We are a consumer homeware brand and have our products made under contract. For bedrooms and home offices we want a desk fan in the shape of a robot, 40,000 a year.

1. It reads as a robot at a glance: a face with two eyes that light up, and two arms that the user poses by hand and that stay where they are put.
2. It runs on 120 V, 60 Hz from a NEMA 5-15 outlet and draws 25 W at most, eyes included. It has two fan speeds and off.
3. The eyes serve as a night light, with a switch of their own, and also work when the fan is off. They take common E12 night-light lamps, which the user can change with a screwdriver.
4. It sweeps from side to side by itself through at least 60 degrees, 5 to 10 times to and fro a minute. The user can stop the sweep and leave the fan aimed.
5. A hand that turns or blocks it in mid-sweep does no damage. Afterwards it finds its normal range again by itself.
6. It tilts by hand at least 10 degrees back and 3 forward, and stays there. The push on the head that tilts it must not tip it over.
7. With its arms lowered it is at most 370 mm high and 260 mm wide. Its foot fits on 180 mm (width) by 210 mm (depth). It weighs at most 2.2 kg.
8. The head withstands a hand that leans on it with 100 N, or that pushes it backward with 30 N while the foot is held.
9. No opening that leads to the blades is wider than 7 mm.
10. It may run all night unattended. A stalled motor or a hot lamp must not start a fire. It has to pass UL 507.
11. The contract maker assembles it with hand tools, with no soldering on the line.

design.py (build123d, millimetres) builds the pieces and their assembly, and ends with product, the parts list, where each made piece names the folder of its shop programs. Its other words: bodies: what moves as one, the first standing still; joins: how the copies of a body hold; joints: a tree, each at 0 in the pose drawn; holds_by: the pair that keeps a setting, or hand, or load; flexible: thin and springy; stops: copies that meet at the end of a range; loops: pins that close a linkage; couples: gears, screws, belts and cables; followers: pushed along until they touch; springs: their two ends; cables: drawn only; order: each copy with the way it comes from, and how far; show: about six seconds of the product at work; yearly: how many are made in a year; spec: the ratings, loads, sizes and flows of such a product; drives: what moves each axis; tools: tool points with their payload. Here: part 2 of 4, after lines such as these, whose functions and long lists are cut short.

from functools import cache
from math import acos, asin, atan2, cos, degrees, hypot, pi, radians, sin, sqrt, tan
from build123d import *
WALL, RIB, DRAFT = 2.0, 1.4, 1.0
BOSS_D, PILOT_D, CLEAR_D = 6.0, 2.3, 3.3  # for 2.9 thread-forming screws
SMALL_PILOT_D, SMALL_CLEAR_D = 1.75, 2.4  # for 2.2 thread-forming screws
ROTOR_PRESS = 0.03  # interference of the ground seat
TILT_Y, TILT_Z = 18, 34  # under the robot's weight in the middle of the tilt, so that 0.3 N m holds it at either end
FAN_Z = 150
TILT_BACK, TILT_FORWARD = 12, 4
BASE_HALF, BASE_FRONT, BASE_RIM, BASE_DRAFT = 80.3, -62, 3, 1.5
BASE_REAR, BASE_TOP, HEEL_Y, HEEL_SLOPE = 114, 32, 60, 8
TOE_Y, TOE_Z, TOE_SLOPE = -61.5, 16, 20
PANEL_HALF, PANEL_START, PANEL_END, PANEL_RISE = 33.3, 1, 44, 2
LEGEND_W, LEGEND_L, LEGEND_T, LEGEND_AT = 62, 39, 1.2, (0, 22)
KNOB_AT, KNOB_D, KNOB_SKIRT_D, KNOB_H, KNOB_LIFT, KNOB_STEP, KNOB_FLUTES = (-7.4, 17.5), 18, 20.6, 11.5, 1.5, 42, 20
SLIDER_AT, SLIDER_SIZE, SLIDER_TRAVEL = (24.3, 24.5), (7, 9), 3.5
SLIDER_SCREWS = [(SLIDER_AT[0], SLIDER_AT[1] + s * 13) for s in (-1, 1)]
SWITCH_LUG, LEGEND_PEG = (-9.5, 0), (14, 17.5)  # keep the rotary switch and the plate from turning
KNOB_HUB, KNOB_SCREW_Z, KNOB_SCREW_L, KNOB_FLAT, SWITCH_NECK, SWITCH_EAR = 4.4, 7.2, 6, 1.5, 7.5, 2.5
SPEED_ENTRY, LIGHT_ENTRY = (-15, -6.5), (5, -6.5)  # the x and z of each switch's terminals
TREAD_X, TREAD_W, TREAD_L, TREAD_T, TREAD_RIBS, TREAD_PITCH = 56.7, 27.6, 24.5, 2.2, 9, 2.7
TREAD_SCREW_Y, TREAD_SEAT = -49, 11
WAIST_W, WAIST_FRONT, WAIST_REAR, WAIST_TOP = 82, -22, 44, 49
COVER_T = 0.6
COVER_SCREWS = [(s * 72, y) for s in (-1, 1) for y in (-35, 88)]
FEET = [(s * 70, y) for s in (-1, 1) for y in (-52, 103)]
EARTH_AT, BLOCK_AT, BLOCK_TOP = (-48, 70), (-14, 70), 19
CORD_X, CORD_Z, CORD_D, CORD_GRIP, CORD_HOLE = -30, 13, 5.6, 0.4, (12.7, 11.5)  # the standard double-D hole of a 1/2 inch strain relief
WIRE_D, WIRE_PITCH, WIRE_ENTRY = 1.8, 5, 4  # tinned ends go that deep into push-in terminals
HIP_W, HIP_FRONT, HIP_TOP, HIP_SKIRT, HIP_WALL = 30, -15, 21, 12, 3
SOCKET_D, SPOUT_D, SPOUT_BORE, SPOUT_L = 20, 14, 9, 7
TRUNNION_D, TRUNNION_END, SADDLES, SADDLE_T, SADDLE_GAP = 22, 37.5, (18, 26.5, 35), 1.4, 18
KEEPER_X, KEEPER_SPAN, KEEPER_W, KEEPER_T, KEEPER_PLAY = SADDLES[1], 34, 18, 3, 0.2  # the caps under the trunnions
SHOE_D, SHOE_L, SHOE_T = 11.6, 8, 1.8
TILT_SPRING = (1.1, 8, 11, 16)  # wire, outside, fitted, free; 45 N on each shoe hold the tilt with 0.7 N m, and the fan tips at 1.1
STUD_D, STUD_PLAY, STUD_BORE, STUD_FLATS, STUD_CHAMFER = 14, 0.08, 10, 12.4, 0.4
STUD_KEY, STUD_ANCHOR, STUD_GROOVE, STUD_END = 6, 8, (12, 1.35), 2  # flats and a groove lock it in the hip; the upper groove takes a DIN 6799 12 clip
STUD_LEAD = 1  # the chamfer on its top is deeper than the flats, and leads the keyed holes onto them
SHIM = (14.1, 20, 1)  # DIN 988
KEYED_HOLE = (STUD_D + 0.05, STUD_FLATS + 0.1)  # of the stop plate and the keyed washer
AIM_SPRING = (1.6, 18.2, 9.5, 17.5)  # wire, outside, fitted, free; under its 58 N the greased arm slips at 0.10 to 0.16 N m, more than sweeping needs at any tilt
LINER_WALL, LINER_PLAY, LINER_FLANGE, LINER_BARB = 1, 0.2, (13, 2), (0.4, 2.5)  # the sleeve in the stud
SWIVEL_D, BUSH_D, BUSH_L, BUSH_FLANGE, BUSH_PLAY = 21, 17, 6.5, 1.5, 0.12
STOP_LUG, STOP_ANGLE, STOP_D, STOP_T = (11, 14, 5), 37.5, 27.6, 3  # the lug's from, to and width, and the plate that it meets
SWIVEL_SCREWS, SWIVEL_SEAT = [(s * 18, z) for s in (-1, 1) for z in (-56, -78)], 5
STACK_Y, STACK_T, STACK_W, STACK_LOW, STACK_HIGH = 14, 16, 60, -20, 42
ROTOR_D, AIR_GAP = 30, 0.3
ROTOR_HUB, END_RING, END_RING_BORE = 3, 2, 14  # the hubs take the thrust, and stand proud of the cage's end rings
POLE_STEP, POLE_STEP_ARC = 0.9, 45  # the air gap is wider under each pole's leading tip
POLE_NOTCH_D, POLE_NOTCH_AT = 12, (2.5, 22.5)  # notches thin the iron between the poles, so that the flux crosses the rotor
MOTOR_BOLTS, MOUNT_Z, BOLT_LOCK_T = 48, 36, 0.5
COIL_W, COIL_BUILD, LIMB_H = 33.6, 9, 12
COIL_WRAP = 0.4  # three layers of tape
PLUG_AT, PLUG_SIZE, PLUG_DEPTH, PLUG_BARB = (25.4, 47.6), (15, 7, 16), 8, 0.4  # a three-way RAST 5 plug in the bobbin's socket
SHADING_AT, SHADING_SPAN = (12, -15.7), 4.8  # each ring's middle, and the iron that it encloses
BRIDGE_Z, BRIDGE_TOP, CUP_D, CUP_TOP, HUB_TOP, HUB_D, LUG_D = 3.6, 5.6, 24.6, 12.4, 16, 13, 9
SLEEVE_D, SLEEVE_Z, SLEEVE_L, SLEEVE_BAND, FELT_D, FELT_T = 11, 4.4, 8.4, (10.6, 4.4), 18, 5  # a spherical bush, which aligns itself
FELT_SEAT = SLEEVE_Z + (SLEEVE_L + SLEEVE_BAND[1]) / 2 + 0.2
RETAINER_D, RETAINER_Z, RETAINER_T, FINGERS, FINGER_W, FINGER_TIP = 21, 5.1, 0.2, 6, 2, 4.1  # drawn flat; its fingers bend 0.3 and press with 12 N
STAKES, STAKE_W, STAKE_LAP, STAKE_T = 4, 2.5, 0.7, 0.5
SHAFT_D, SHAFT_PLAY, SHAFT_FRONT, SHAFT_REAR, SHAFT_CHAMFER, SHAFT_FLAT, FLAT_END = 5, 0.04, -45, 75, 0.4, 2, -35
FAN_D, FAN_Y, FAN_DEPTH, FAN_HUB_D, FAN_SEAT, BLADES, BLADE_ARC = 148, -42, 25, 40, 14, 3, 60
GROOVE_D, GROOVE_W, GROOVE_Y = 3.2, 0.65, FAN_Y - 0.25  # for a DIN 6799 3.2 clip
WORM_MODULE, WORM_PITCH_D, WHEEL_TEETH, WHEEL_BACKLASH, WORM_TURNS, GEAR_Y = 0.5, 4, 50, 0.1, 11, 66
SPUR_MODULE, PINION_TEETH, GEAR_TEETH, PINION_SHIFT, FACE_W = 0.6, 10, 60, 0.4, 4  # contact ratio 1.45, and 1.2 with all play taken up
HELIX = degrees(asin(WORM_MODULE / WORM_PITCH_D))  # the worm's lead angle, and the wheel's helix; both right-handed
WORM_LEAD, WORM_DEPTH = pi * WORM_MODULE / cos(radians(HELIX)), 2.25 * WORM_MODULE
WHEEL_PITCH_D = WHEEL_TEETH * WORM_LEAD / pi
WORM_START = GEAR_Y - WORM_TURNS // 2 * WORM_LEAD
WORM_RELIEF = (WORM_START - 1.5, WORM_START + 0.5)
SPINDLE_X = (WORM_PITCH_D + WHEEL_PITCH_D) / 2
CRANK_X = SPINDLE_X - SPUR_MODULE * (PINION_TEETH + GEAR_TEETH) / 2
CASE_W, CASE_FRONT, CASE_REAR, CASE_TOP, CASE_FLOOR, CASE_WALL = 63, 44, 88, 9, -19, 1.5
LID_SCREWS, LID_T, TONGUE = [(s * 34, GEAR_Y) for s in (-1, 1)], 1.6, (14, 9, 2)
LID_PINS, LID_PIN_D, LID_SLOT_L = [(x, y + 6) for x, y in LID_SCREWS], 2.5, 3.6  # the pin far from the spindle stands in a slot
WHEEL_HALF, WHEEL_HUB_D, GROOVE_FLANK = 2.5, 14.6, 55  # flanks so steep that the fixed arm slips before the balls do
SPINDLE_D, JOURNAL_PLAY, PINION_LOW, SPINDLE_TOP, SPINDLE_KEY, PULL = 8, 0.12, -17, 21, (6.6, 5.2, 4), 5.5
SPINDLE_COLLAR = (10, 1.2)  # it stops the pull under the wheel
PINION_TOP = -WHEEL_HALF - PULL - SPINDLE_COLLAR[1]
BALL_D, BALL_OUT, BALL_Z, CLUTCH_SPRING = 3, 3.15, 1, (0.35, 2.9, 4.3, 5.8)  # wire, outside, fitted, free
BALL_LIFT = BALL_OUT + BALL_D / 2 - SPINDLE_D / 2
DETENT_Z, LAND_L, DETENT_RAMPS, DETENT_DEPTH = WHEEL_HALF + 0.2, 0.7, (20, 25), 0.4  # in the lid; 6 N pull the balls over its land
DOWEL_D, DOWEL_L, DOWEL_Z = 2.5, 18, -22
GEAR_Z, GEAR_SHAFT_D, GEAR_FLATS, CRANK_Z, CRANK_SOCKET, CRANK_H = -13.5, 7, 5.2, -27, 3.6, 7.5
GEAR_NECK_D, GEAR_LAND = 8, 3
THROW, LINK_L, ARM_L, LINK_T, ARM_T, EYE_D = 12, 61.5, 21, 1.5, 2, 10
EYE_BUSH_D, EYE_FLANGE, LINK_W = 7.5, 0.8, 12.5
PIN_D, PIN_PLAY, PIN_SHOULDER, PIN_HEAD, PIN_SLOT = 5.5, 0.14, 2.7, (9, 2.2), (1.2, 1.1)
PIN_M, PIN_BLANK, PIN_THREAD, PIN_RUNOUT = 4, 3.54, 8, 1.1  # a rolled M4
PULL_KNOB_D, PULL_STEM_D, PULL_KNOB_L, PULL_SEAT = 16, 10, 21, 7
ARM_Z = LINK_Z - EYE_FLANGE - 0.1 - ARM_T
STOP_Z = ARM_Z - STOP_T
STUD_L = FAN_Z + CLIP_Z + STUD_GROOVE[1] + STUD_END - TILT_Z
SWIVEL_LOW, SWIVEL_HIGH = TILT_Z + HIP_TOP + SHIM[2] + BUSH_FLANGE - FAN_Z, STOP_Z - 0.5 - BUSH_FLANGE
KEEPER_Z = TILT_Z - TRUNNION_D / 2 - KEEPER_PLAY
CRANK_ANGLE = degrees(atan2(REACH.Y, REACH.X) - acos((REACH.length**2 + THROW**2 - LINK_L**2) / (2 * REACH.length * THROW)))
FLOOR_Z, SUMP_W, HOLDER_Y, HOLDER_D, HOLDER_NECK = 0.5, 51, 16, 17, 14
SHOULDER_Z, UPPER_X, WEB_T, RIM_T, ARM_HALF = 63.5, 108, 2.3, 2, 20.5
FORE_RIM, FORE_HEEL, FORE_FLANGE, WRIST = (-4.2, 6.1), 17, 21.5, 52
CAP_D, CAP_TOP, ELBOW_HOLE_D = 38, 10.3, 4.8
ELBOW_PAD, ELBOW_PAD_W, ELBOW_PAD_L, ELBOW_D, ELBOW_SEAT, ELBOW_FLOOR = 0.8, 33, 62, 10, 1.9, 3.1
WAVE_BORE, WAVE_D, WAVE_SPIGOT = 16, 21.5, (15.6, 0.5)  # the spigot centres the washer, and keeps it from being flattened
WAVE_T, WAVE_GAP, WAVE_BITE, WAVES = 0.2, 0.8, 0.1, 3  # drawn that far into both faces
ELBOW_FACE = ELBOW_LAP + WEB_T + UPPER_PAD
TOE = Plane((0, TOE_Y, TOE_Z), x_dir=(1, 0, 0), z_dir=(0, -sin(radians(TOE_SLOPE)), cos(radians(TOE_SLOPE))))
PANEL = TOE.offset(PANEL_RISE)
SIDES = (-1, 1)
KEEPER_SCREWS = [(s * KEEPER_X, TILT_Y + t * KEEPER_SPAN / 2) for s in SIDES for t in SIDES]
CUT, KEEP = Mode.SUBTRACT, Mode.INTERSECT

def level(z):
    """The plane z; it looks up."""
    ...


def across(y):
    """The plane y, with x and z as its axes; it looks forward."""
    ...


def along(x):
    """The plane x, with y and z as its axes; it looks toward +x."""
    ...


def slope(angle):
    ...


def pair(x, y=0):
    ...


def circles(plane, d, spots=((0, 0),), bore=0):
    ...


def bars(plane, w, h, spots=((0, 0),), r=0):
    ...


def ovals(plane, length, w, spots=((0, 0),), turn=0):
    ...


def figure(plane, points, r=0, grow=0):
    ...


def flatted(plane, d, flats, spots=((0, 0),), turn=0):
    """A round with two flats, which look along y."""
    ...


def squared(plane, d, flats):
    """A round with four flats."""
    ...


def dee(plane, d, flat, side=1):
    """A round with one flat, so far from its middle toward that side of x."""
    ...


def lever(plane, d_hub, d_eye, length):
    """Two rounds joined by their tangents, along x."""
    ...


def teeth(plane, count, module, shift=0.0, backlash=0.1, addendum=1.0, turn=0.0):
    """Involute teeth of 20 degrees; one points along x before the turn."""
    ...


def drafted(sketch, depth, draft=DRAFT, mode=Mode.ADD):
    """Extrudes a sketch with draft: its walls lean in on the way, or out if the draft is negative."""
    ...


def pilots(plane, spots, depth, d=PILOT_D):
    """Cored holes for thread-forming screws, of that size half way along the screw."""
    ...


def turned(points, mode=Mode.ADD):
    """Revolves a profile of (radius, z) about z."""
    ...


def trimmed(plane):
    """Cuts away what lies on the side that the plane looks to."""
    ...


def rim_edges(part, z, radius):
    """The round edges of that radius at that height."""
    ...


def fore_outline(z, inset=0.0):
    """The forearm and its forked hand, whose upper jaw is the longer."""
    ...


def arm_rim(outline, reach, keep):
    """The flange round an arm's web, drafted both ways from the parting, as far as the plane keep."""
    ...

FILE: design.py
@cache
def make_left_forearm():
    spigot = ELBOW_FACE + WAVE_GAP - 0.1
    with BuildPart() as arm:
        drafted(fore_outline(WEB_T), -WEB_T)
        add(arm_rim(fore_outline, FORE_RIM, Plane((FORE_FLANGE, 0, 0), z_dir=(-1, 0, 0))))
        drafted(ovals(level(WEB_T), ELBOW_PAD_L, ELBOW_PAD_W, [((ELBOW_PAD_L - ELBOW_PAD_W) / 2 + 1, 0)]), ELBOW_PAD, 45)  # the friction face runs on between the flanges
        drafted(circles(level(WEB_T), ELBOW_D), spigot - WEB_T, 0.6)
        chamfer(rim_edges(arm, spigot, ELBOW_D / 2), 0.3)
        extrude(circles(level(0), ELBOW_HOLE_D), ELBOW_SEAT, mode=CUT)
        extrude(flatted(level(ELBOW_FLOOR), 5.8, 4.8), spigot - ELBOW_FLOOR, mode=CUT)  # keys the cap
        extrude(circles(level(0), SMALL_CLEAR_D), spigot, mode=CUT)
    return arm.part


def make_right_forearm():
    with BuildPart() as arm:
        add(mirror(make_left_forearm(), Plane.XZ, mode=Mode.PRIVATE))
    return arm.part


def make_elbow_cap():
    """In the forearm's frame."""
    r, skirt, press = CAP_D / 2, ELBOW_FACE + 0.35, ELBOW_FACE + WAVE_GAP
    with BuildPart() as cap:
        with BuildSketch(Plane.XZ):
            with BuildLine():
                TangentArc((0, CAP_TOP), (r - 0.6, skirt + 2.1), tangent=(1, 0))
                Polyline((r - 0.6, skirt + 2.1), (r - 0.1, skirt + 1.4), (r, skirt), (r - 1.5, skirt), (r - 1.7, skirt + 0.8))
                TangentArc((0, CAP_TOP - 1.7), (r - 1.7, skirt + 0.8), tangent=(1, 0))
                Line((0, CAP_TOP - 1.7), (0, CAP_TOP))
            make_face()
        revolve(axis=Axis.Z)
        extrude(circles(level(press), WAVE_D - 1.3, bore=WAVE_BORE + 1.4), CAP_TOP - 1.2 - press)  # bears on the wave washer
        drafted(flatted(level(ELBOW_FLOOR), 5.6, 4.6), CAP_TOP - ELBOW_FLOOR - 1, -0.6)
        extrude(circles(level(ELBOW_FLOOR), SMALL_PILOT_D), CAP_TOP - ELBOW_FLOOR - 1, mode=CUT)
    return cap.part


# ---------------------------------------------------------------- base


def base_plan(z, inset=0.0):
    return bars(level(z), 2 * (BASE_HALF - inset), BASE_REAR - BASE_FRONT - 2 * inset, [(0, (BASE_REAR + BASE_FRONT) / 2)], 5.5 - inset)


def on_panel(spot, depth=WALL / 2):
    """Where a spot of the sloping panel lies in plan."""
    return tuple(PANEL.from_local_coords((*spot, -depth)))[:2]


@cache
def base_skin(inset=0.0):
    """The base as a solid, so far under its surface."""
    front, rear = (PANEL.from_local_coords((0, s)).Y for s in (PANEL_START, PANEL_END))
    with BuildPart() as panel:
        drafted(bars(level(BASE_RIM + 8), 2 * (PANEL_HALF + 0.3 - inset), rear - front - inset, [(0, (front + rear + inset) / 2 + 1)], 1.5), 28, BASE_DRAFT)
        trimmed(PANEL.offset(-inset))
    with BuildPart() as skin:
        drafted(base_plan(BASE_RIM, inset), BASE_TOP - BASE_RIM - inset, BASE_DRAFT)
        trimmed(TOE.offset(-inset))
        trimmed(Plane((0, HEEL_Y, BASE_TOP), z_dir=(0, slope(HEEL_SLOPE), 1)).offset(-inset))
        tops = [f for f in skin.faces() if f.normal_at().Z > 0.5]
        fillet([e for f in tops for e in f.edges() if abs(e.center().X) > 1 or abs(e.center().Y - 26) > 80], max(2.2 - inset, 0.6))
        add(panel.part)
        drafted(bars(level(BASE_TOP - 6), WAIST_W - 2 * inset, WAIST_REAR - WAIST_FRONT - 2 * inset, [(0, (WAIST_FRONT + WAIST_REAR) / 2)], 5 - inset), WAIST_TOP - BASE_TOP + 6 - inset, 2)
    return skin.part


def hip_reach(wall, tilt):
    """How far from the tilt axis a wall of the hip meets the waist's top at that tilt."""
    return (wall + (WAIST_TOP - TILT_Z) * sin(radians(tilt - DRAFT))) / cos(radians(tilt - DRAFT))


def cord_hole(y):
    """The strain relief's hole: it squeezes the bushing onto the cord, and its flats take the twist"""
    return flatted(across(y), *CORD_HOLE, [(CORD_X, CORD_Z)])


def make_base():
    cover, waist = BASE_RIM + COVER_T, (WAIST_FRONT + WAIST_REAR) / 2
    rear, front = TILT_Y + hip_reach(HIP_W / 2, TILT_BACK), TILT_Y - hip_reach(TILT_Y - HIP_FRONT, TILT_FORWARD)
    with BuildPart() as inside:
        drafted(circles(level(cover), BOSS_D, COVER_SCREWS), 30, -0.6)
        drafted(bars(level(cover), 16, 1.2, [(x * 1.03, y) for x, y in FEET]), 30, -0.6)  # carry the feet
        drafted(circles(level(TREAD_SEAT - WALL), BOSS_D + 3.4, pair(TREAD_X, TREAD_SCREW_Y)), 20, -DRAFT)
        drafted(circles(level(BLOCK_TOP), BOSS_D, [BLOCK_AT]), 14, -DRAFT)
        drafted(bars(level(BASE_RIM + 2), 1.2, 12, [(CORD_X + s * 11, BASE_REAR - 5) for s in SIDES]), 30, -0.5)  # take the cord's pull
        drafted(circles(level(KEEPER_Z), BOSS_D + 0.6, KEEPER_SCREWS), WAIST_TOP - KEEPER_Z, -0.6)
        drafted(bars(level(KEEPER_Z + 3), SADDLE_T, WAIST_REAR - WAIST_FRONT - 2.6, [(s * x, waist) for s in SIDES for x in SADDLES]), WAIST_TOP - KEEPER_Z, -0.5)
        drafted(bars(level(KEEPER_Z + 3.5), WAIST_W / 2 - SADDLES[0] - 1.3, SADDLE_T, [(s * (WAIST_W / 2 + SADDLES[0] - 1.3) / 2, y) for s in SIDES for _, y in KEEPER_SCREWS[:2]]), WAIST_TOP - KEEPER_Z, -0.5)
        extrude(circles(along(0), TRUNNION_D + 0.1, [(TILT_Y, TILT_Z)]), TRUNNION_END, both=True, mode=CUT)
        extrude(flatted(along(0), TRUNNION_D + 1.2, SADDLE_GAP, [(TILT_Y, TILT_Z)], 90), TRUNNION_END, both=True, mode=CUT)  # relieves the crown, so that the trunnions wedge
        drafted(bars(level(TILT_Z), 2 * TRUNNION_END, TRUNNION_D + 0.1, [(0, TILT_Y)]), -TRUNNION_D / 2, -3, CUT)
        add(base_skin(1), mode=KEEP)
    with BuildPart() as base:
        add(base_skin())
        add(base_skin(WALL), mode=CUT)
        add(inside.part)
        extrude(bars(level(WAIST_TOP), HIP_W + 0.4, rear - front, [(0, (rear + front) / 2)], 2), -WALL - 0.5, mode=CUT)
        pilots(level(KEEPER_Z), KEEPER_SCREWS, 23)
        for x, y in COVER_SCREWS:
            pilots(level(cover), [(x, y)], 22 if y > 0 else 19)
        pilots(level(BLOCK_TOP), [BLOCK_AT], 9.8)
        drafted(circles(level(TREAD_SEAT), BOSS_D + 0.2, pair(TREAD_X, TREAD_SCREW_Y)), 14, -DRAFT, CUT)
        extrude(circles(level(TREAD_SEAT), CLEAR_D, pair(TREAD_X, TREAD_SCREW_Y)), -WALL, mode=CUT)
        extrude(circles(level(TOE_Z), 8.4, [on_panel(KNOB_AT)]), 20, mode=CUT)
        extrude(circles(level(TOE_Z), 2.8, [on_panel((KNOB_AT[0] + SWITCH_LUG[0], KNOB_AT[1])), on_panel(LEGEND_PEG, 0.6)]), 20, mode=CUT)
        extrude(bars(level(TOE_Z), SLIDER_SIZE[0] + 0.5, SLIDER_SIZE[1] + SLIDER_TRAVEL + 0.5, [on_panel(SLIDER_AT)]), 20, mode=CUT)
        extrude(circles(level(TOE_Z), 2.9, [on_panel(s, 1.7) for s in SLIDER_SCREWS]), 20, mode=CUT)
        drafted(circles(PANEL.offset(-1.6), 2.5, SLIDER_SCREWS), 2, -45, CUT)
        extrude(cord_hole(BASE_REAR), WALL + 1, mode=CUT)
    return base.part


def make_tread():
    """About the foot of its screw's axis."""
    back = Pos(-TREAD_X, -TREAD_SCREW_Y, 0)
    toe = Plane(back * Pos(TREAD_X, 0, 0) * TOE.location)
    front, rear = BASE_FRONT - TREAD_SCREW_Y - TREAD_T, toe.from_local_coords((0, TREAD_L)).Y
    with BuildPart() as tread:
        drafted(bars(level(BASE_RIM + 1.5), TREAD_W + 0.6, rear - front, [(0, (front + rear) / 2)], 1), 26, BASE_DRAFT)
        trimmed(toe.offset(TREAD_T))
        fillet(tread.faces().sort_by(Axis.Z)[-1].edges().sort_by(Axis.Y)[0], 0.25)
        drafted(bars(toe.offset(TREAD_T - 0.5), 40, 0.4, [(0, (k + 0.2) * TREAD_PITCH) for k in range(TREAD_RIBS)]), 1, -30, CUT)
        add(back * base_skin(), mode=CUT)
        with BuildPart(mode=Mode.PRIVATE) as boss:
            drafted(circles(level(TREAD_SEAT), BOSS_D), 14, -DRAFT)
            trimmed(toe.offset(1))
        add(boss.part)
        pilots(level(TREAD_SEAT), [(0, 0)], 9)
    return tread.part


def make_legend_plate():
    """In the panel's frame."""
    with BuildPart() as plate:
        extrude(bars(level(0), LEGEND_W, LEGEND_L, [LEGEND_AT], 1), LEGEND_T)
        extrude(circles(level(0), 8.4, [KNOB_AT]), LEGEND_T, mode=CUT)  # the switch's nut clamps it
        drafted(circles(level(0), 2.2, [LEGEND_PEG]), -1.2, 3)
        extrude(bars(level(0), SLIDER_SIZE[0] + 0.5, SLIDER_SIZE[1] + SLIDER_TRAVEL + 0.5, [SLIDER_AT]), LEGEND_T, mode=CUT)
        with BuildSketch(level(LEGEND_T)):  # ticks for low, high and off
            with Locations(KNOB_AT):
                with PolarLocations(KNOB_SKIRT_D / 2 + 2, 3, -90 - KNOB_STEP, 2 * KNOB_STEP, endpoint=True):
                    Rectangle(2.4, 1.1)
        extrude(amount=-0.3, mode=CUT)
    return plate.part


def make_knob(tapped=True):
    """Its pointer lies along x; the set screw's hole is drilled and tapped after moulding."""
    r, roof = KNOB_D / 2, KNOB_H - 1.8
    with BuildPart() as knob:
        turned([(r - 1.2, 0), (KNOB_SKIRT_D / 2, 0), (KNOB_SKIRT_D / 2 - 0.1, 1.6), (r + 0.3, 2.2), (r, KNOB_H - 0.6), (r - 0.6, KNOB_H), (0, KNOB_H), (0, roof), (r - 1.5, roof)])
        with BuildSketch(level(KNOB_H)) as flutes:
            with PolarLocations(r + 0.45, KNOB_FLUTES):
                Circle(0.8)
        drafted(flutes.sketch, 2.4 - KNOB_H, mode=CUT)
        with BuildSketch() as scallops:
            with PolarLocations(KNOB_SKIRT_D / 2 + 0.5, KNOB_FLUTES, 180 / KNOB_FLUTES):
                Circle(0.9)
        extrude(scallops.sketch, 2.2, mode=CUT)
        extrude(figure(level(KNOB_H), [(1.5, -1.7), (7.5, 0), (1.5, 1.7)], r=0.2), -0.4, mode=CUT)
        drafted(circles(level(KNOB_HUB), 9), roof - KNOB_HUB + 0.4, -DRAFT)
        drafted(bars(level(KNOB_HUB), 5, 5.6, [(3.4 - r, 0)]), roof - KNOB_HUB + 0.4, -DRAFT)  # takes the set screw
        extrude(dee(level(KNOB_HUB), 6.15, KNOB_FLAT + 0.1, -1), roof - KNOB_HUB, mode=CUT)  # slips on a 6 mm switch shaft with a flat at 4.5
        chamfer(knob.faces().filter_by(Plane.XY).filter_by(lambda f: abs(f.center().Z - KNOB_HUB) < 1e-4)[0].inner_wires()[0].edges(), 0.3)
        if tapped:
            extrude(circles(along(-KNOB_FLAT), 3, [(0, KNOB_SCREW_Z)]), -r, mode=CUT)
    return knob.part


def make_bottom_cover():
    with BuildPart() as cover:
        extrude(base_plan(0, WALL + 0.3), COVER_T)
        extrude(circles(level(0), CLEAR_D, [*COVER_SCREWS, EARTH_AT]), COVER_T, mode=CUT)
    return cover.part


def hip_plan(z, inset=0.0):
    rear = TILT_Y + HIP_W / 2
    return bars(level(z), HIP_W - 2 * inset, rear - HIP_FRONT - 2 * inset, [(0, (rear + HIP_FRONT) / 2)], 2 if inset else 3)


def make_hip():
    """It is moulded round the stud's foot; the harness leaves by the spout under it"""
    roof = HIP_TOP - HIP_WALL
    with BuildPart() as hip:
        drafted(hip_plan(0), HIP_TOP)
        drafted(hip_plan(0), -HIP_SKIRT - 1)
        extrude(circles(along(0), TRUNNION_D, [(TILT_Y, 0)]), TRUNNION_END, both=True)
        chamfer([e for e in hip.edges().filter_by(GeomType.CIRCLE) if abs(e.arc_center.X) > TRUNNION_END - 0.1], 0.5)
        drafted(hip_plan(-HIP_SKIRT - 1, HIP_WALL - 0.3), HIP_SKIRT + 1 + roof, mode=CUT)
        drafted(circles(level(-2), SOCKET_D - 0.4), roof + 2.5, -0.6)
        drafted(circles(level(-SPOUT_L), SPOUT_D), SPOUT_L - 2, -DRAFT)
        drafted(bars(level(0), HIP_W - HIP_WALL, WALL), roof + 0.5, -0.6)  # ribs from the socket to the walls
        drafted(bars(level(0.5), WALL, TILT_Y + HIP_W - HIP_WALL, [(0, TILT_Y / 2)]), roof, -0.6)
        for side in SIDES:
            drafted(circles(along(side * TRUNNION_END), TRUNNION_D - 5, [(TILT_Y, 0)]), -side * (TRUNNION_END - HIP_W / 2), mode=CUT)
        extrude(circles(level(0), SPOUT_BORE), -SPOUT_L, mode=CUT)
        extrude(circles(level(0), STUD_BORE), HIP_TOP, mode=CUT)
        add(make_stud(), mode=CUT)
    return hip.part


def make_tilt_cap():
    """z from its top. It keeps a trunnion in its saddles, takes a hand's weight, and seats the shoe's spring"""
    seat = KEEPER_PLAY - SHOE_T - TILT_SPRING[2]
    with BuildPart() as cap:
        extrude(bars(level(0), KEEPER_W, KEEPER_SPAN + 8, r=5), -KEEPER_T)
        drafted(circles(level(-KEEPER_T), SHOE_D + 5), seat - WALL + KEEPER_T)
        drafted(circles(level(0), SHOE_D + 0.35), seat, 0.6, CUT)
        drafted(circles(level(seat), TILT_SPRING[1] - 2 * TILT_SPRING[0] - 0.5), 1.5, 10)  # centres the spring
        extrude(circles(level(0), CLEAR_D, [(0, s * KEEPER_SPAN / 2) for s in SIDES]), -KEEPER_T, mode=CUT)
    return cap.part


def make_tilt_shoe():
    """z from the face that rubs on the trunnion"""
    r, bore = SHOE_D / 2, TILT_SPRING[1] / 2 + 0.2
    with BuildPart() as shoe:
        turned([(0, 0), (r, 0), (r - 0.08, 0.4 - SHOE_L), (r - 0.5, -SHOE_L), (bore + 0.1, -SHOE_L), (bore, -SHOE_T), (0, -SHOE_T)])
    return shoe.part


def coil(wire, outside, fitted, _):
    """A coil spring as the tube that it fills"""
    with BuildPart() as spring:
        extrude(circles(level(0), outside, bore=outside - 2 * wire), fitted)
    return spring.part


def make_tilt_spring():
    return coil(*TILT_SPRING)


def make_aim_spring():
    return coil(*AIM_SPRING)


@cache
def make_stud():
    """z from its foot. A tube, through which the harness runs; its upper flats key the stop plate and the washer over the arm"""
    r, bore, edge, (groove_d, groove_w) = (STUD_D - STUD_PLAY) / 2, STUD_BORE / 2, STUD_CHAMFER, STUD_GROOVE
    with BuildPart() as stud:
        turned([(bore, edge), (bore + edge, 0), (r - edge, 0), (r, edge), (r, STUD_L - STUD_LEAD), (r - STUD_LEAD, STUD_L), (bore + edge, STUD_L), (bore, STUD_L - edge)])
        for z in (STUD_ANCHOR, STUD_L - STUD_END - groove_w):
            extrude(circles(level(z), STUD_D + 1, bore=groove_d), groove_w, mode=CUT)
        for z, length in ((0, STUD_KEY), (STUD_L, FAN_Z + STOP_Z - TILT_Z - STUD_L)):
            extrude(bars(level(z), 20, 4, [(0, s * (STUD_FLATS / 2 + 2)) for s in SIDES]), length, mode=CUT)
    return stud.part


def make_harness_sleeve():
    """In the stud's frame. A second insulation with a bell mouth; its slit end snaps under the hip's spout"""
    r, pilot, (flange, lip), (barb, nose), latch = (SPOUT_BORE - LINER_PLAY) / 2, (STUD_BORE - LINER_PLAY) / 2, LINER_FLANGE, LINER_BARB, -SPOUT_L - 0.3
    mouth, low, top = r - LINER_WALL, latch - nose, STUD_L + lip
    with BuildPart() as sleeve:
        turned([(mouth - 0.45, (low + top) / 2), (mouth, low), (r - 0.2, low), (SPOUT_BORE / 2 + barb, latch - 0.5), (SPOUT_BORE / 2 + barb, latch), (r, latch),
                (r, STUD_L - 5), (pilot, STUD_L - 4), (pilot, STUD_L), (flange / 2, STUD_L), (flange / 2, top), (mouth, top)])
        fillet(rim_edges(sleeve, top, mouth), lip - 0.3)
        fillet(rim_edges(sleeve, low, mouth), 0.4)
        extrude(bars(level(low), 2 * SPOUT_BORE, 2.4), SPOUT_L + nose - 1.5, mode=CUT)
    return sleeve.part


# ---------------------------------------------------------------- sweep


def make_swivel(cast=False):
    """In the torso's frame; as cast, its bore is cored small"""
    middle, levels = (SWIVEL_LOW + SWIVEL_HIGH) / 2, sorted({z for _, z in SWIVEL_SCREWS})
    (inner, outer, _), root, top = STOP_LUG, BUSH_D / 2 + 0.5, ARM_Z - 0.2
    lug = [(root, levels[1]), (outer, levels[1]), (outer, top), (inner, top), (inner, SWIVEL_HIGH), (root, SWIVEL_HIGH)]
    with BuildPart() as swivel:
        extrude(circles(level(SWIVEL_LOW), SWIVEL_D), SWIVEL_HIGH - SWIVEL_LOW)
        for depth in SIDES:
            drafted(bars(across(0), 2 * SWIVEL_SCREWS[2][0] + BOSS_D + 2, levels[1] - levels[0] + BOSS_D + 2, [(0, sum(levels) / 2)], BOSS_D / 2 + 1), depth, 3)
            drafted(bars(across(0), 2 * SWIVEL_SCREWS[2][0], 2, [(0, z) for z in levels]), depth * (SWIVEL_SEAT - 1), 2)
            drafted(circles(across(0), BOSS_D + 0.6, SWIVEL_SCREWS), depth * SWIVEL_SEAT, 2)
            drafted(figure(across(0), lug), depth * STOP_LUG[2] / 2)
        drafted(circles(across(SWIVEL_SEAT), PILOT_D + 0.45, SWIVEL_SCREWS), 2 * SWIVEL_SEAT, 1.4, CUT)
        for z in (SWIVEL_LOW, SWIVEL_HIGH):
            drafted(circles(level(z), BUSH_D - 0.6), middle - z, mode=CUT)
        if not cast:
            extrude(circles(level(SWIVEL_LOW), BUSH_D), SWIVEL_HIGH - SWIVEL_LOW, mode=CUT)
    return swivel.part


def make_swivel_bush():
    """z from under its flange, which is shut in between the swivel and the stud's washer or the stop plate.
    Bore and flange run in the gears' grease"""
    r, bore = BUSH_D / 2 + 0.05, (STUD_D + BUSH_PLAY) / 2
    with BuildPart() as bush:
        turned([(bore, BUSH_FLANGE - 0.5), (bore + 0.5, BUSH_FLANGE), (SWIVEL_D / 2, BUSH_FLANGE), (SWIVEL_D / 2, 0), (r, 0), (r, 0.5 - BUSH_L), (r - 0.3, -BUSH_L), (bore + 0.3, -BUSH_L), (bore, 0.3 - BUSH_L)])
    return bush.part


def make_stop_plate():
    """Keyed on the stud. The arm rubs on it, and the ends of its notch stop the swivel's lug"""
    flank = lambda reach, side: tuple(Vector(reach, side * STOP_LUG[2] / 2).rotate(Axis.Z, side * STOP_ANGLE))[:2]
    with BuildSketch() as notch:
        Polygon(flank(6, -1), flank(STOP_D, -1), flank(STOP_D, 1), flank(6, 1), align=None)
        Circle(STOP_LUG[0] - 0.6, mode=CUT)
    with BuildSketch() as outline:
        Circle(STOP_D / 2)
        add(notch.sketch, mode=CUT)
        fillet(outline.vertices().sort_by(Axis.X)[-4:], 0.5)
    with BuildPart() as plate:
        extrude(outline.sketch, STOP_T)
        extrude(flatted(level(0), *KEYED_HOLE), STOP_T, mode=CUT)
    return plate.part


def make_keyed_washer():
    """Keyed on the stud, under the aim spring. It is the arm's upper friction face, and keeps the torque off the spring"""
    with BuildPart() as ring:
        extrude(circles(level(0), SHIM[1]), SHIM[2])
        extrude(flatted(level(0), *KEYED_HOLE), SHIM[2], mode=CUT)
    return ring.part


def make_fixed_arm():
    """Friction holds it on the stud. It slips when a hand turns or blocks the torso, wherever the crank stands,
    and the next sweep against the stop plate sets it straight again"""
    with BuildPart() as arm:
        extrude(lever(level(0), SHIM[1] + 1, EYE_D + 1, ARM_L), ARM_T)
        extrude(circles(level(0), STUD_D + 0.1), ARM_T, mode=CUT)
        extrude(circles(level(0), 4.2, [(ARM_L, 0)]), ARM_T, mode=CUT)
    return arm.part


def make_link():
    with BuildPart() as link:
        extrude(ovals(level(0), LINK_L + LINK_W, LINK_W, [(LINK_L / 2, 0)]), LINK_T)
        extrude(circles(level(0), EYE_BUSH_D, [(0, 0), (LINK_L, 0)]), LINK_T, mode=CUT)
    return link.part


def make_link_bush():
    """z from under its flange, which the pin shuts in"""
    r, bore, flange, end = EYE_BUSH_D / 2 + 0.04, (PIN_D + BUSH_PLAY) / 2, EYE_D / 2, -LINK_T - 0.1
    with BuildPart() as bush:
        turned([(bore, EYE_FLANGE), (flange, EYE_FLANGE), (flange, 0), (r, 0), (r, end + 0.3), (r - 0.3, end), (bore, end)])
    return bush.part


def make_link_pin():
    """A slotted shoulder screw; z from the foot of its shoulder"""
    r, head, top, thread, blank = (PIN_D - PIN_PLAY) / 2, PIN_HEAD[0] / 2, PIN_SHOULDER + PIN_HEAD[1], PIN_M / 2, PIN_BLANK / 2
    with BuildPart() as pin:
        turned([(0, -PIN_THREAD), (thread - 0.5, -PIN_THREAD), (thread, 0.5 - PIN_THREAD), (thread, -PIN_RUNOUT), (blank, -PIN_RUNOUT), (blank, 0), (r, 0), (r, PIN_SHOULDER),
                (head, PIN_SHOULDER), (head, top - 0.4), (head - 0.4, top), (0, top)])
        extrude(bars(level(top), 2 * PIN_HEAD[0], PIN_SLOT[0]), -PIN_SLOT[1], mode=CUT)
    return pin.part


def make_crank():
    """z from its top"""
    plate = CRANK_SOCKET + 1.4
    with BuildPart() as crank:
        drafted(lever(level(0), GEAR_SHAFT_D + 4.4, EYE_D + 1.8, THROW), -plate)
        drafted(circles(level(0), EYE_D + 1.8, [(THROW, 0)]), -CRANK_H)
        extrude(squared(level(0), GEAR_SHAFT_D, GEAR_FLATS + 0.1), -CRANK_SOCKET, mode=CUT)
        with BuildSketch() as pocket:  # holds an M4 lock nut
            with Locations((THROW, 0)):
                RegularPolygon(3.65, 6, major_radius=False, rotation=30)
        drafted(pocket.sketch, 2.5 - CRANK_H, 0.8, CUT)
        extrude(circles(level(0), CLEAR_D), -plate, mode=CUT)
        extrude(circles(level(0), 4.2, [(THROW, 0)]), -CRANK_H, mode=CUT)
    return crank.part

def make_crank_gear():
    """z from its underside. It runs on two short lands, one at each end of its shaft"""
    foot, rim, (upper, lower) = CRANK_Z - GEAR_Z, SPUR_MODULE * (GEAR_TEETH / 2 - 4), [(d - JOURNAL_PLAY) / 2 for d in (GEAR_NECK_D, GEAR_SHAFT_D)]
    with BuildPart() as gear:
        extrude(teeth(level(0), GEAR_TEETH, SPUR_MODULE, -PINION_SHIFT, 0.13, turn=(180 / GEAR_TEETH - CRANK_ANGLE) % (360 / GEAR_TEETH)), FACE_W)
        extrude(circles(level(FACE_W), 2 * rim), 1.8 - FACE_W, mode=CUT)
        extrude(circles(level(0), 4), FACE_W)  # takes the gate
        turned([(0, 0), (upper, 0), (upper - 0.03, -GEAR_LAND), (upper - 0.3, -GEAR_LAND - 0.3), (lower, foot + GEAR_LAND), (lower - 0.03, foot), (0, foot)])
        drafted(squared(level(foot), GEAR_SHAFT_D - 0.4, GEAR_FLATS + 0.05), -CRANK_SOCKET, 0.6)
        pilots(level(foot - CRANK_SOCKET), [(0, 0)], CRANK_SOCKET - foot)
    return gear.part


def make_worm_wheel(hobbed=True):
    """z from the worm's axis. Its helical teeth are hobbed after moulding.
    The balls drive in four V-grooves, and leave them at the top when the pin is pulled"""
    rim, tip, module = WHEEL_PITCH_D / 2 - 2.4, WHEEL_PITCH_D / 2 + WORM_MODULE, WORM_LEAD / pi
    twist = degrees(FACE_W * slope(HELIX) / (WHEEL_PITCH_D / 2))
    apex = BALL_OUT + BALL_D / 2 / cos(radians(GROOVE_FLANK))
    with BuildSketch() as vee:
        Polygon((0, -apex / slope(GROOVE_FLANK)), (apex, 0), (0, apex / slope(GROOVE_FLANK)), align=None)
        fillet(vee.vertices().sort_by(Axis.X)[-1], BALL_D / 2 - 0.3)
    with BuildSketch(level(WHEEL_HALF)) as grooves:
        with PolarLocations(0, 4):
            add(vee.sketch)
    section = teeth(level(-FACE_W / 2), WHEEL_TEETH, module, backlash=WHEEL_BACKLASH, addendum=WORM_MODULE / module, turn=-twist / 2)
    with BuildPart() as wheel:
        if hobbed:
            add(Solid.extrude_linear_with_rotation(section.face(), (0, 0, -FACE_W / 2), (0, 0, FACE_W), twist))
        else:
            extrude(circles(level(0), 2 * tip), FACE_W / 2, both=True)
        for side in SIDES:
            extrude(circles(level(side * 0.9), 2 * rim), side * FACE_W, mode=CUT)
        extrude(circles(level(0), WHEEL_HUB_D), WHEEL_HALF, both=True)
        extrude(circles(level(0), SPINDLE_D), WHEEL_HALF, both=True, mode=CUT)
        drafted(circles(level(WHEEL_HALF), SPINDLE_D + 2 * BALL_LIFT), -BALL_LIFT - 0.1, 45, CUT)
        extrude(grooves.sketch, BALL_Z - BALL_D / 2 - WHEEL_HALF, mode=CUT)
    return wheel.part


def make_pinion_spindle():
    """z from the worm's axis. The flats on its tip key the knob"""
    (collar_d, collar_t), (key_d, flats, key_l), d = SPINDLE_COLLAR, SPINDLE_KEY, SPINDLE_D - JOURNAL_PLAY
    with BuildPart() as spindle:
        extrude(teeth(level(PINION_LOW), PINION_TEETH, SPUR_MODULE, PINION_SHIFT, 0.02), PINION_TOP - PINION_LOW)
        extrude(circles(level(PINION_TOP), collar_d), collar_t)
        extrude(circles(level(PINION_TOP), d), SPINDLE_TOP - key_l - 0.2 - PINION_TOP)
        chamfer(spindle.edges().group_by(Axis.Z)[-1], 0.4)
        extrude(flatted(level(SPINDLE_TOP), key_d, flats, turn=90), -key_l - 0.2)
        chamfer(spindle.edges().group_by(Axis.Z)[-1], 0.3)
        extrude(circles(level(PINION_LOW), DOWEL_D + 0.1), DOWEL_Z + DOWEL_L + 0.5 - PINION_LOW, mode=CUT)
        pilots(level(SPINDLE_TOP), [(0, 0)], -13)
        extrude(circles(along(0), BALL_D + 0.1, [(0, BALL_Z)]), SPINDLE_D, both=True, mode=CUT)
    return spindle.part


def make_clutch_spring():
    return coil(*CLUTCH_SPRING)


def make_sweep_knob():
    """z from the foot of its socket, by which it holds the spindle while the screw is driven"""
    r, stem, (key_d, flats, key_l) = PULL_KNOB_D / 2, PULL_STEM_D / 2, SPINDLE_KEY
    with BuildPart() as knob:
        turned([(CLEAR_D / 2, 0), (stem - 0.3, 0), (stem, PULL_KNOB_L - 5), (r, PULL_KNOB_L - 2), (r - 0.1, PULL_KNOB_L - 0.6), (r - 0.7, PULL_KNOB_L), (r - 2.5, PULL_KNOB_L),
                (3.3, PULL_KNOB_L - 2.8), (3, PULL_SEAT), (CLEAR_D / 2, PULL_SEAT)])
        drafted(flatted(level(0), key_d + 0.25, flats + 0.25, turn=90), key_l, mode=CUT)
    return knob.part


def case_plan(z, inset=0.0):
    with BuildSketch(level(z)) as sketch:
        with Locations((0, (CASE_FRONT + CASE_REAR) / 2)):
            Rectangle(CASE_W - 2 * inset, CASE_REAR - CASE_FRONT - 2 * inset)
        fillet(sketch.vertices().group_by(Axis.Y)[-1], 13 - inset)
        fillet(sketch.vertices().group_by(Axis.Y)[0], 3 - inset)
    return sketch.sketch


def make_gear_case(cast=False):
    """In the torso's frame; as cast, its bores are cored small"""
    floor, seat = CASE_FLOOR + CASE_WALL, STACK_Y + STACK_T + BRIDGE_TOP
    crank, spindle, bolts = [(CRANK_X, GEAR_Y)], [(SPINDLE_X, GEAR_Y)], pair(MOTOR_BOLTS / 2)
    with BuildPart() as rest:  # carries the worm wheel
        drafted(circles(level(-WHEEL_HALF - 0.1), WHEEL_HUB_D + 0.4, spindle, SPINDLE_COLLAR[0] + 1.6), floor + WHEEL_HALF - 0.5, -1.5)
        drafted(circles(level(floor - 1), SPUR_MODULE * GEAR_TEETH + 2.2, crank), -floor, -1.5, CUT)
    with BuildPart() as hollow:
        drafted(case_plan(CASE_TOP, CASE_WALL), floor - CASE_TOP)
        fillet(hollow.edges().group_by(Axis.Z)[0], 0.6)
    with BuildPart() as case:
        drafted(case_plan(CASE_TOP), CASE_FLOOR - CASE_TOP)
        fillet(case.edges().group_by(Axis.Z)[0], 1.5)
        drafted(circles(level(CASE_TOP), BOSS_D + 0.6, LID_SCREWS), -8, 1.5)
        drafted(bars(level(CASE_TOP), 6, 7, [(x - 0.6 * x / abs(x), y - 1) for x, y in LID_PINS], 1.5), -2, 1.5)
        drafted(circles(level(CASE_TOP), LID_PIN_D, LID_PINS), LID_T, 2)  # place the lid, and so the spindle
        drafted(bars(level(CASE_TOP), TONGUE[0], TONGUE[1] + 1, [(0, CASE_REAR + (TONGUE[1] - 1) / 2)]), -TONGUE[2], 1.5)
        drafted(circles(across(seat), LUG_D - 1, bolts), seat - CASE_FRONT - 1, -1.5)
        add(hollow.part, mode=CUT)
        add(rest.part)
        for end in (GEAR_Z - 0.1, CRANK_Z + 0.2):
            drafted(circles(level(CASE_FLOOR), GEAR_NECK_D + 3.6, crank), end - CASE_FLOOR, 1.5)
        for end in (PINION_LOW, DOWEL_Z):
            drafted(circles(level(CASE_FLOOR), DOWEL_D + 3, spindle), end - CASE_FLOOR, 1.5)
        drafted(circles(level(CASE_TOP), PILOT_D + 0.35, LID_SCREWS), -8, 0.8, CUT)
        extrude(circles(across(CASE_FRONT - 1), HUB_D + 0.05), -3.2, mode=CUT)  # pilots on the motor's bracket
        if cast:
            drafted(circles(level(GEAR_Z), GEAR_SHAFT_D - 0.4, crank), CRANK_Z - GEAR_Z, 1.5, CUT)
            drafted(circles(across(seat), 3, bolts), seat - CASE_FRONT - 2.2, 1.5, CUT)
        else:
            extrude(circles(level(GEAR_Z), GEAR_SHAFT_D, crank), CRANK_Z - GEAR_Z, mode=CUT)
            extrude(circles(level(GEAR_Z), GEAR_NECK_D, crank), CRANK_Z + GEAR_LAND + 0.3 - GEAR_Z, mode=CUT)
            drafted(circles(level(CRANK_Z + GEAR_LAND + 0.3), GEAR_NECK_D, crank), -0.4, 59, CUT)  # the drill's point
            extrude(circles(level(PINION_LOW), DOWEL_D, spindle), DOWEL_Z - PINION_LOW, mode=CUT)
            extrude(circles(across(seat), 4, bolts), seat - CASE_FRONT - 2.2, mode=CUT)
    return case.part


def detent_bore():
    """The lid's bore round the spindle as (radius, z): a long ramp, a land, and a step on which the balls rest."""
    land, (pull, push), mouth = SPINDLE_D / 2, DETENT_RAMPS, BALL_LIFT + 0.05
    low = DETENT_Z + mouth / slope(pull)
    return [(land + mouth, DETENT_Z), (land, low), (land, low + LAND_L), (land + DETENT_DEPTH, low + LAND_L + DETENT_DEPTH / slope(push)), (land + DETENT_DEPTH + 0.08, CASE_TOP + LID_T)]


def make_gear_lid():
    """In the torso's frame. Pulled up into its bore, the balls are clear of the wheel, and brake the sweep where it stands"""
    spindle, top = [(SPINDLE_X, GEAR_Y)], CASE_TOP + LID_T
    with BuildPart() as bore:
        turned([(0, DETENT_Z), *detent_bore(), (0, top)])
    with BuildPart() as lid:
        extrude(case_plan(CASE_TOP), LID_T)
        extrude(bars(level(CASE_TOP), 2 * LID_SCREWS[1][0] + 7, 13, [(0, GEAR_Y + 3)], 3), LID_T)
        extrude(case_plan(CASE_TOP, CASE_WALL + 0.2), -1.2)
        extrude(case_plan(CASE_TOP, CASE_WALL + 1.4), -1.2, mode=CUT)
        drafted(circles(level(CASE_TOP), SPINDLE_D + 4.6, spindle), DETENT_Z - CASE_TOP)  # keeps the wheel down
        add(Pos(SPINDLE_X, GEAR_Y, 0) * bore.part, mode=CUT)
        extrude(circles(level(CASE_TOP), CLEAR_D, LID_SCREWS), LID_T, mode=CUT)
        extrude(ovals(level(CASE_TOP), LID_SLOT_L, LID_PIN_D + 0.1, LID_PINS[:1]), LID_T, mode=CUT)
        extrude(circles(level(CASE_TOP), LID_PIN_D + 0.1, LID_PINS[1:]), LID_T, mode=CUT)
    return lid.part


# ---------------------------------------------------------------- motor and impeller


def make_motor_bracket(staked=True):
    """z outward from the stack's face. The bush rocks in its spherical seat; four lugs are staked over the retainer"""
    lugs, shoulder, centre, recess = pair(MOTOR_BOLTS / 2), RETAINER_Z + RETAINER_T, SLEEVE_Z + SLEEVE_L / 2, RETAINER_D / 2 + 0.1
    with BuildPart() as bracket:
        for turn in (0, 180):
            extrude(lever(level(BRIDGE_TOP).rotated((0, 0, turn)), CUP_D + 2, LUG_D, MOTOR_BOLTS / 2), BRIDGE_Z - BRIDGE_TOP)
        drafted(circles(level(BRIDGE_Z), LUG_D, lugs), -BRIDGE_Z, 2)
        extrude(circles(level(0), 6.4, lugs), -1.2)  # pilots in the stack
        drafted(circles(level(BRIDGE_TOP), CUP_D), CUP_TOP - BRIDGE_TOP, 12)
        drafted(circles(level(CUP_TOP), HUB_D + 0.05), HUB_TOP - CUP_TOP, 1.6)
        fillet(rim_edges(bracket, BRIDGE_TOP, CUP_D / 2) + rim_edges(bracket, CUP_TOP, HUB_D / 2), 0.6)
        drafted(bars(level(BRIDGE_TOP), MOTOR_BOLTS - LUG_D - 2, 1.8), 2.5, 3)
        drafted(circles(level(shoulder), 2 * recess), BRIDGE_Z - shoulder, -2, CUT)  # the retainer stops here
        drafted(circles(level(FELT_SEAT), FELT_D), shoulder - FELT_SEAT, -2.5, CUT)
        with Locations((0, 0, centre)):
            Sphere(SLEEVE_D / 2, mode=CUT)
        drafted(circles(level(FELT_SEAT), SHAFT_D + 2.8), HUB_TOP - FELT_SEAT, 2.5, CUT)
        drafted(circles(level(-1.2), 4.7, lugs), BRIDGE_TOP + 1.2, 2.2, CUT)
        if staked:
            for z, shift, depth, mode in ((RETAINER_Z, -STAKE_LAP, -STAKE_T, Mode.ADD), (BRIDGE_Z, 0.35, 2 * STAKE_T, CUT)):
                with BuildSketch(level(z)) as stakes:
                    with PolarLocations(recess + shift / 2, STAKES, 45):
                        Rectangle(abs(shift) + 0.1, STAKE_W)
                extrude(stakes.sketch, depth, mode=mode)
    return bracket.part


def make_motor_bush(stock=0.0):
    """z from its middle. An oil-filled ball with a band, against which the felt lies; as sintered its bore has some stock"""
    r, bore, end, (band_d, band_w) = SLEEVE_D / 2, SHAFT_D / 2 - stock, SLEEVE_L / 2, SLEEVE_BAND
    rim = lambda z: (sqrt(r**2 - z**2), z)
    with BuildPart() as bush:
        with BuildSketch(Plane.XZ):
            with BuildLine():
                for s in SIDES:
                    Polyline((bore, s * (end - 0.2)), (bore + 0.3, s * end), rim(s * end))
                    ThreePointArc(rim(s * end), rim(s * (end + band_w / 2) / 2), rim(s * band_w / 2))
                    Line(rim(s * band_w / 2), (band_d / 2, s * band_w / 2))
                Line((band_d / 2, -band_w / 2), (band_d / 2, band_w / 2))
                Line((bore, 0.2 - end), (bore, end - 0.2))
            make_face()
        revolve(axis=Axis.Z)
    return bush.part


def make_bush_retainer():
    """A star spring: its fingers hold the bush in its seat and let it rock"""
    with BuildSketch() as window:
        Circle(FELT_D / 2)
        with PolarLocations(FINGER_TIP + 4, FINGERS):
            RectangleRounded(8, FINGER_W, 0.4, mode=CUT)
        fillet([v for v in window.vertices() if abs(v.Y) > 0.1 and hypot(v.X, v.Y) > FELT_D / 2 - 0.1], 0.5)
    with BuildPart() as retainer:
        extrude(circles(level(0), RETAINER_D), RETAINER_T)
        extrude(window.sketch, RETAINER_T, mode=CUT)
    return retainer.part


def make_oil_felt():
    with BuildPart() as felt:
        extrude(circles(level(0), FELT_D, bore=SLEEVE_BAND[0] - 0.3), FELT_T)
    return felt.part


def make_shaft():
    """z along the torso's y. The worm is cut on its tail"""
    r, seat, groove_r, root = (SHAFT_D - SHAFT_PLAY) / 2, (SHAFT_D + ROTOR_PRESS) / 2, GROOVE_D / 2, SHAFT_D / 2 - WORM_DEPTH
    width = lambda radius: WORM_LEAD / 4 + (radius - WORM_PITCH_D / 2) * slope(20)
    with BuildPart() as groove:
        with BuildLine() as helix:
            Helix(WORM_LEAD, WORM_LEAD, r)
        sweep(figure(Plane.XZ, [(root, -width(root)), (r + 0.2, -width(r + 0.2)), (r + 0.2, width(r + 0.2)), (root, width(root))]), helix.line, is_frenet=True)
    with BuildPart() as shaft:
        turned([(0, SHAFT_FRONT), (r - SHAFT_CHAMFER, SHAFT_FRONT), (r, SHAFT_FRONT + SHAFT_CHAMFER), (r, GROOVE_Y - GROOVE_W), (groove_r, GROOVE_Y - GROOVE_W), (groove_r, GROOVE_Y), (r, GROOVE_Y),
                (r, STACK_Y), (seat, STACK_Y), (seat, STACK_Y + STACK_T), (r, STACK_Y + STACK_T), (r, WORM_RELIEF[0]), (root, WORM_RELIEF[0]), (root, WORM_RELIEF[1]), (r, WORM_RELIEF[1]),
                (r, SHAFT_REAR - SHAFT_CHAMFER), (r - SHAFT_CHAMFER, SHAFT_REAR), (0, SHAFT_REAR)])
        extrude(bars(level(FLAT_END), 4, 8, [(SHAFT_FLAT + 2, 0)]), SHAFT_FRONT - FLAT_END, mode=CUT)
        for k in range(-1, WORM_TURNS + 1):
            add(Pos(0, 0, WORM_START + k * WORM_LEAD) * groove.part, mode=CUT)
    return shaft.part


def blade_height(angle):
    """The blades' middle surface, a helicoid, at that angle from a blade's middle."""
    return -FAN_DEPTH / 2 + (FAN_DEPTH - 3.4) * angle / BLADE_ARC


def spoke(angle):
    """The upright plane through the axis at that angle."""
    return Plane((0, 0, 0), x_dir=Vector(1, 0).rotate(Axis.Z, angle), z_dir=Vector(0, -1).rotate(Axis.Z, angle))


@cache
def behind_blade():
    """The room behind one blade's middle surface, drafted under the blade's trailing edge."""
    inner, outer, low, arc = FAN_HUB_D / 2 - 1, FAN_D / 2 + 4, -FAN_DEPTH - 1, BLADE_ARC / 2
    with BuildPart() as room:
        loft([figure(spoke(a), [(inner, low), (outer, low), (outer, blade_height(a)), (inner, blade_height(a))]) for a in [k * (arc + 1) / 4 + 1 for k in range(-4, 5)]])
        trimmed(Plane((0, 0, blade_height(arc)), z_dir=Vector(0, 1, slope(DRAFT)).rotate(Axis.Z, arc)))
    return room.part


def make_impeller():
    """z forward from the hub's face"""
    hub, tip, arc = FAN_HUB_D / 2, FAN_D / 2, BLADE_ARC / 2
    polar = lambda r, a: Vector(r, 0).rotate(Axis.Z, a)
    with BuildSketch() as petal:
        with BuildLine():
            Polyline(polar(tip, -arc), (0, 0), polar(tip, arc))
            ThreePointArc(polar(tip, arc), (tip, 0), polar(tip, -arc))
        make_face()
        fillet(petal.vertices().group_by(Axis.Y)[0], 22)
        fillet(petal.vertices().group_by(Axis.Y)[-1], 12)
    with BuildPart() as blade:
        angles = [k * (arc + 2) / 4 for k in range(-4, 5)]
        loft([figure(spoke(a), [(r, blade_height(a) + s * t / 2) for r, t, s in ((hub - 1, 2.4, -1), (tip + 1, 1.4, -1), (tip + 1, 1.4, 1), (hub - 1, 2.4, 1))]) for a in angles])
        extrude(petal.sketch, -FAN_DEPTH - 2, mode=KEEP)
    with BuildPart() as root:  # behind a blade the hub's draft runs the other way
        drafted(circles(level(0), FAN_HUB_D + 1), -FAN_DEPTH)
        add(behind_blade(), mode=KEEP)
    with BuildPart() as impeller:
        drafted(circles(level(-FAN_DEPTH), FAN_HUB_D), FAN_DEPTH)
        fillet(impeller.edges().sort_by(Axis.Z)[-1], 0.5)
        with PolarLocations(0, BLADES):
            add(root.part)
            add(blade.part)
        drafted(circles(level(-1.8), FAN_HUB_D - 4.4), -FAN_DEPTH, -DRAFT, CUT)
        drafted(circles(level(-FAN_SEAT), SHAFT_D + 3.6), FAN_SEAT - 1, -DRAFT)
        with BuildSketch(level(-11)) as ribs:
            with PolarLocations(hub / 2 + 0.6, BLADES):
                Rectangle(hub - 3.4, 1)
        drafted(ribs.sketch, 10, -0.6)
        extrude(dee(level(0), SHAFT_D, SHAFT_FLAT + 0.03), FAN_Y - FLAT_END, mode=CUT)
        extrude(circles(level(FAN_Y - FLAT_END), SHAFT_D), -FAN_SEAT, mode=CUT)
        chamfer(rim_edges(impeller, -FAN_SEAT, SHAFT_D / 2), 0.5)
    return impeller.part


# ---------------------------------------------------------------- bought parts


def make_stator():
    """The laminated C-frame; z along the torso's y, y downward"""
    limb = STACK_HIGH - LIMB_H
    with BuildPart() as stack:
        extrude(bars(level(0), STACK_W, STACK_HIGH - STACK_LOW, [(0, -(STACK_HIGH + STACK_LOW) / 2)]), STACK_T)
        fillet(stack.edges().filter_by(Axis.Z).group_by(Axis.Y)[-1], 11)
        fillet(stack.edges().filter_by(Axis.Z).group_by(Axis.Y)[0], 4)
        extrude(circles(level(0), ROTOR_D + 2 * AIR_GAP), STACK_T, mode=CUT)
        extrude(bars(level(0), COIL_W + 0.2, limb + STACK_LOW + 1.5, [(0, (STACK_LOW + 1.5 - limb) / 2)]), STACK_T, mode=CUT)
        extrude(circles(level(0), 4.3, pair(MOTOR_BOLTS / 2) + pair(MOTOR_BOLTS / 2, -MOUNT_Z)), STACK_T, mode=CUT)
        for z, way in ((0, 1), (STACK_T, -1)):
            extrude(circles(level(z), 6.5, pair(MOTOR_BOLTS / 2)), way * 1.5, mode=CUT)
        for side in SIDES:
            add(Pos(side * SHADING_AT[0], -side * SHADING_AT[1], 0) * make_shading_ring(), mode=CUT)
            with BuildSketch() as relief:
                Polygon((0, 0), (0, side * ROTOR_D), (-side * ROTOR_D * slope(POLE_STEP_ARC), side * ROTOR_D), align=None)
                Circle(ROTOR_D / 2 + AIR_GAP + POLE_STEP, mode=KEEP)
                with Locations((side * POLE_NOTCH_AT[0], side * POLE_NOTCH_AT[1])):
                    Circle(POLE_NOTCH_D / 2)
            extrude(relief.sketch, STACK_T, mode=CUT)
    return stack.part


@cache
def make_shading_ring():
    with BuildPart() as ring:
        extrude(bars(along(-1), SHADING_SPAN + 3.6, STACK_T + 3.6, [(0, STACK_T / 2)], 1.8), 2)
        extrude(bars(along(-1), SHADING_SPAN, STACK_T, [(0, STACK_T / 2)]), 2, mode=CUT)
    return ring.part


def round_limb(x, build, r):
    return bars(along(x), LIMB_H + 2 * build, STACK_T + 2 * build, [(LIMB_H / 2 - STACK_HIGH, STACK_T / 2)], r)


def plug_section(z, grow=0.0):
    """The motor's plug in the stack's frame; its bevelled corner keys it."""
    (x, up), w, h = PLUG_AT, PLUG_SIZE[0] / 2, PLUG_SIZE[1] / 2
    return figure(level(z), [(x + u, v - up) for u, v in ((-w, -h), (w, -h), (w, h - 2), (w - 2, h), (-w, h))], grow=grow)


def plug_latch(grow=0.0):
    return bars(along(PLUG_AT[0] - 2 - grow), 2 * PLUG_BARB + 8 * grow + 0.2, 2 + 2 * grow, [(-PLUG_AT[1] - PLUG_SIZE[1] / 2, 3.5)])


def make_bobbin():
    """Its three terminals, common, high and low, stand deep in a socket that looks forward"""
    (x, up), (w, h, _) = PLUG_AT, PLUG_SIZE
    with BuildPart() as bobbin:
        extrude(round_limb(0, 1, 1), COIL_W / 2, both=True)
        for side in SIDES:
            extrude(round_limb(side * COIL_W / 2, COIL_BUILD + 0.8, 2), -side * 1.4)
        extrude(bars(level(0), w + 2.6, h + 2.6, [(x, -up)]), STACK_T)
        extrude(plug_section(0, 0.1), PLUG_DEPTH, mode=CUT)
        extrude(plug_latch(0.2), 4.4, mode=CUT)
        extrude(round_limb(0, 0, 0), COIL_W, both=True, mode=CUT)
    return bobbin.part


def make_motor_plug():
    """In the stack's frame. It shuts the crimped contacts in, and latches in the socket"""
    with BuildPart() as plug:
        extrude(plug_section(PLUG_DEPTH), -PLUG_SIZE[2])
        extrude(plug_latch(), 4)
        extrude(circles(level(PLUG_DEPTH - PLUG_SIZE[2]), 2 * WIRE_D + 0.4, [(PLUG_AT[0] + k * WIRE_PITCH, -PLUG_AT[1]) for k in (-1, 0, 1)]), WIRE_ENTRY, mode=CUT)
    return plug.part


def make_winding():
    with BuildPart() as winding:
        extrude(round_limb(0, COIL_BUILD, COIL_BUILD - 1), COIL_W / 2 - 1.4, both=True)
        extrude(round_limb(0, 1, 1), COIL_W, both=True, mode=CUT)
    return winding.part


def make_coil_wrap():
    """Tape over the winding, its joints and its thermal fuse"""
    with BuildPart() as wrap:
        extrude(round_limb(0, COIL_BUILD + COIL_WRAP, COIL_BUILD - 1 + COIL_WRAP), COIL_W / 2 - 1.4, both=True)
        extrude(round_limb(0, COIL_BUILD, COIL_BUILD - 1), COIL_W, both=True, mode=CUT)
    return wrap.part


def make_rotor():
    r, bore, ring = ROTOR_D / 2, SHAFT_D / 2, END_RING_BORE / 2
    end = [(bore, ROTOR_HUB), (4.5, ROTOR_HUB), (4.5, 0), (ring, 0), (ring + 0.5, END_RING), (r - 1, END_RING), (r - 0.5, 0), (r, 0)]
    with BuildPart() as rotor:  # a skewed cage with its end rings
        turned([*[(x, -z) for x, z in end], *[(x, STACK_T + z) for x, z in reversed(end)]])
    return rotor.part


def make_lamp():
    """C7 bulb; z from the top of its E12 cap."""
    with BuildPart() as lamp:
        with BuildSketch(Plane.XZ):
            with BuildLine():
                Polyline((0, 38), (0, -15), (3, -15), (6, -12), (6, 1))
                Spline((6, 1), (10.8, 15), (8, 29), (0, 38), tangents=((0.3, 1), (-1, 0.25)))
            make_face()
        revolve(axis=Axis.Z)
    return lamp.part


def make_lamp_holder():
    """E12; z forward from the middle of its two slots. Each pole has two push-in terminals in its back"""
    r = HOLDER_D / 2
    with BuildPart() as holder:
        turned([(0, -16), (r, -16), (r, 14), (6, 14), (6, -1), (0, -1)])
        extrude(bars(level(0), 4, HOLDER_D, pair(HOLDER_NECK / 2 + 2)), 0.95, both=True, mode=CUT)
        extrude(circles(level(-16), WIRE_D + 0.3, pair(4, -2) + pair(4, 2)), WIRE_ENTRY, mode=CUT)
    return holder.part


def make_speed_switch():
    """z from the face that bears under the panel. Its three push-in terminals look to the left"""
    with BuildPart() as switch:
        extrude(circles(level(0), 23), -10.5)
        extrude(circles(level(0), 8), SWITCH_NECK)
        extrude(circles(level(0), 1.8, [SWITCH_LUG]), 1.6)
        extrude(bars(along(SPEED_ENTRY[0]), 3 * WIRE_PITCH + 1, 7, [(0, SPEED_ENTRY[1])]), 7)
        extrude(circles(along(SPEED_ENTRY[0]), WIRE_D + 0.3, [(k * WIRE_PITCH, SPEED_ENTRY[1]) for k in (-1, 0, 1)]), WIRE_ENTRY, mode=CUT)
        extrude(circles(level(-4), 6.05), SWITCH_NECK + 4, mode=CUT)
    return switch.part


def make_speed_shaft():
    top = WALL + KNOB_LIFT + KNOB_H - 1.8
    with BuildPart() as shaft:  # 6 mm, with a flat at 4.5
        extrude(circles(level(-4), 6), SWITCH_NECK + 4)
        extrude(dee(level(0), 6, KNOB_FLAT, -1), top)
    return shaft.part


def make_light_switch():
    """z from the face that bears under the panel. Its two push-in terminals look to the right"""
    ears = [(0, y - SLIDER_AT[1]) for _, y in SLIDER_SCREWS]
    with BuildPart() as switch:
        extrude(bars(level(0), 10, 32, r=2), -SWITCH_EAR)
        extrude(bars(level(0), 2 * LIGHT_ENTRY[0], 21), -9)
        extrude(circles(along(LIGHT_ENTRY[0]), WIRE_D + 0.3, [(k * WIRE_PITCH, LIGHT_ENTRY[1]) for k in (0, 1)]), -WIRE_ENTRY, mode=CUT)
        extrude(bars(level(0), SLIDER_SIZE[0] + 0.1, SLIDER_SIZE[1] + SLIDER_TRAVEL), -4, mode=CUT)
        extrude(circles(level(0), 2.5, ears), -SWITCH_EAR, mode=CUT)
    return switch.part
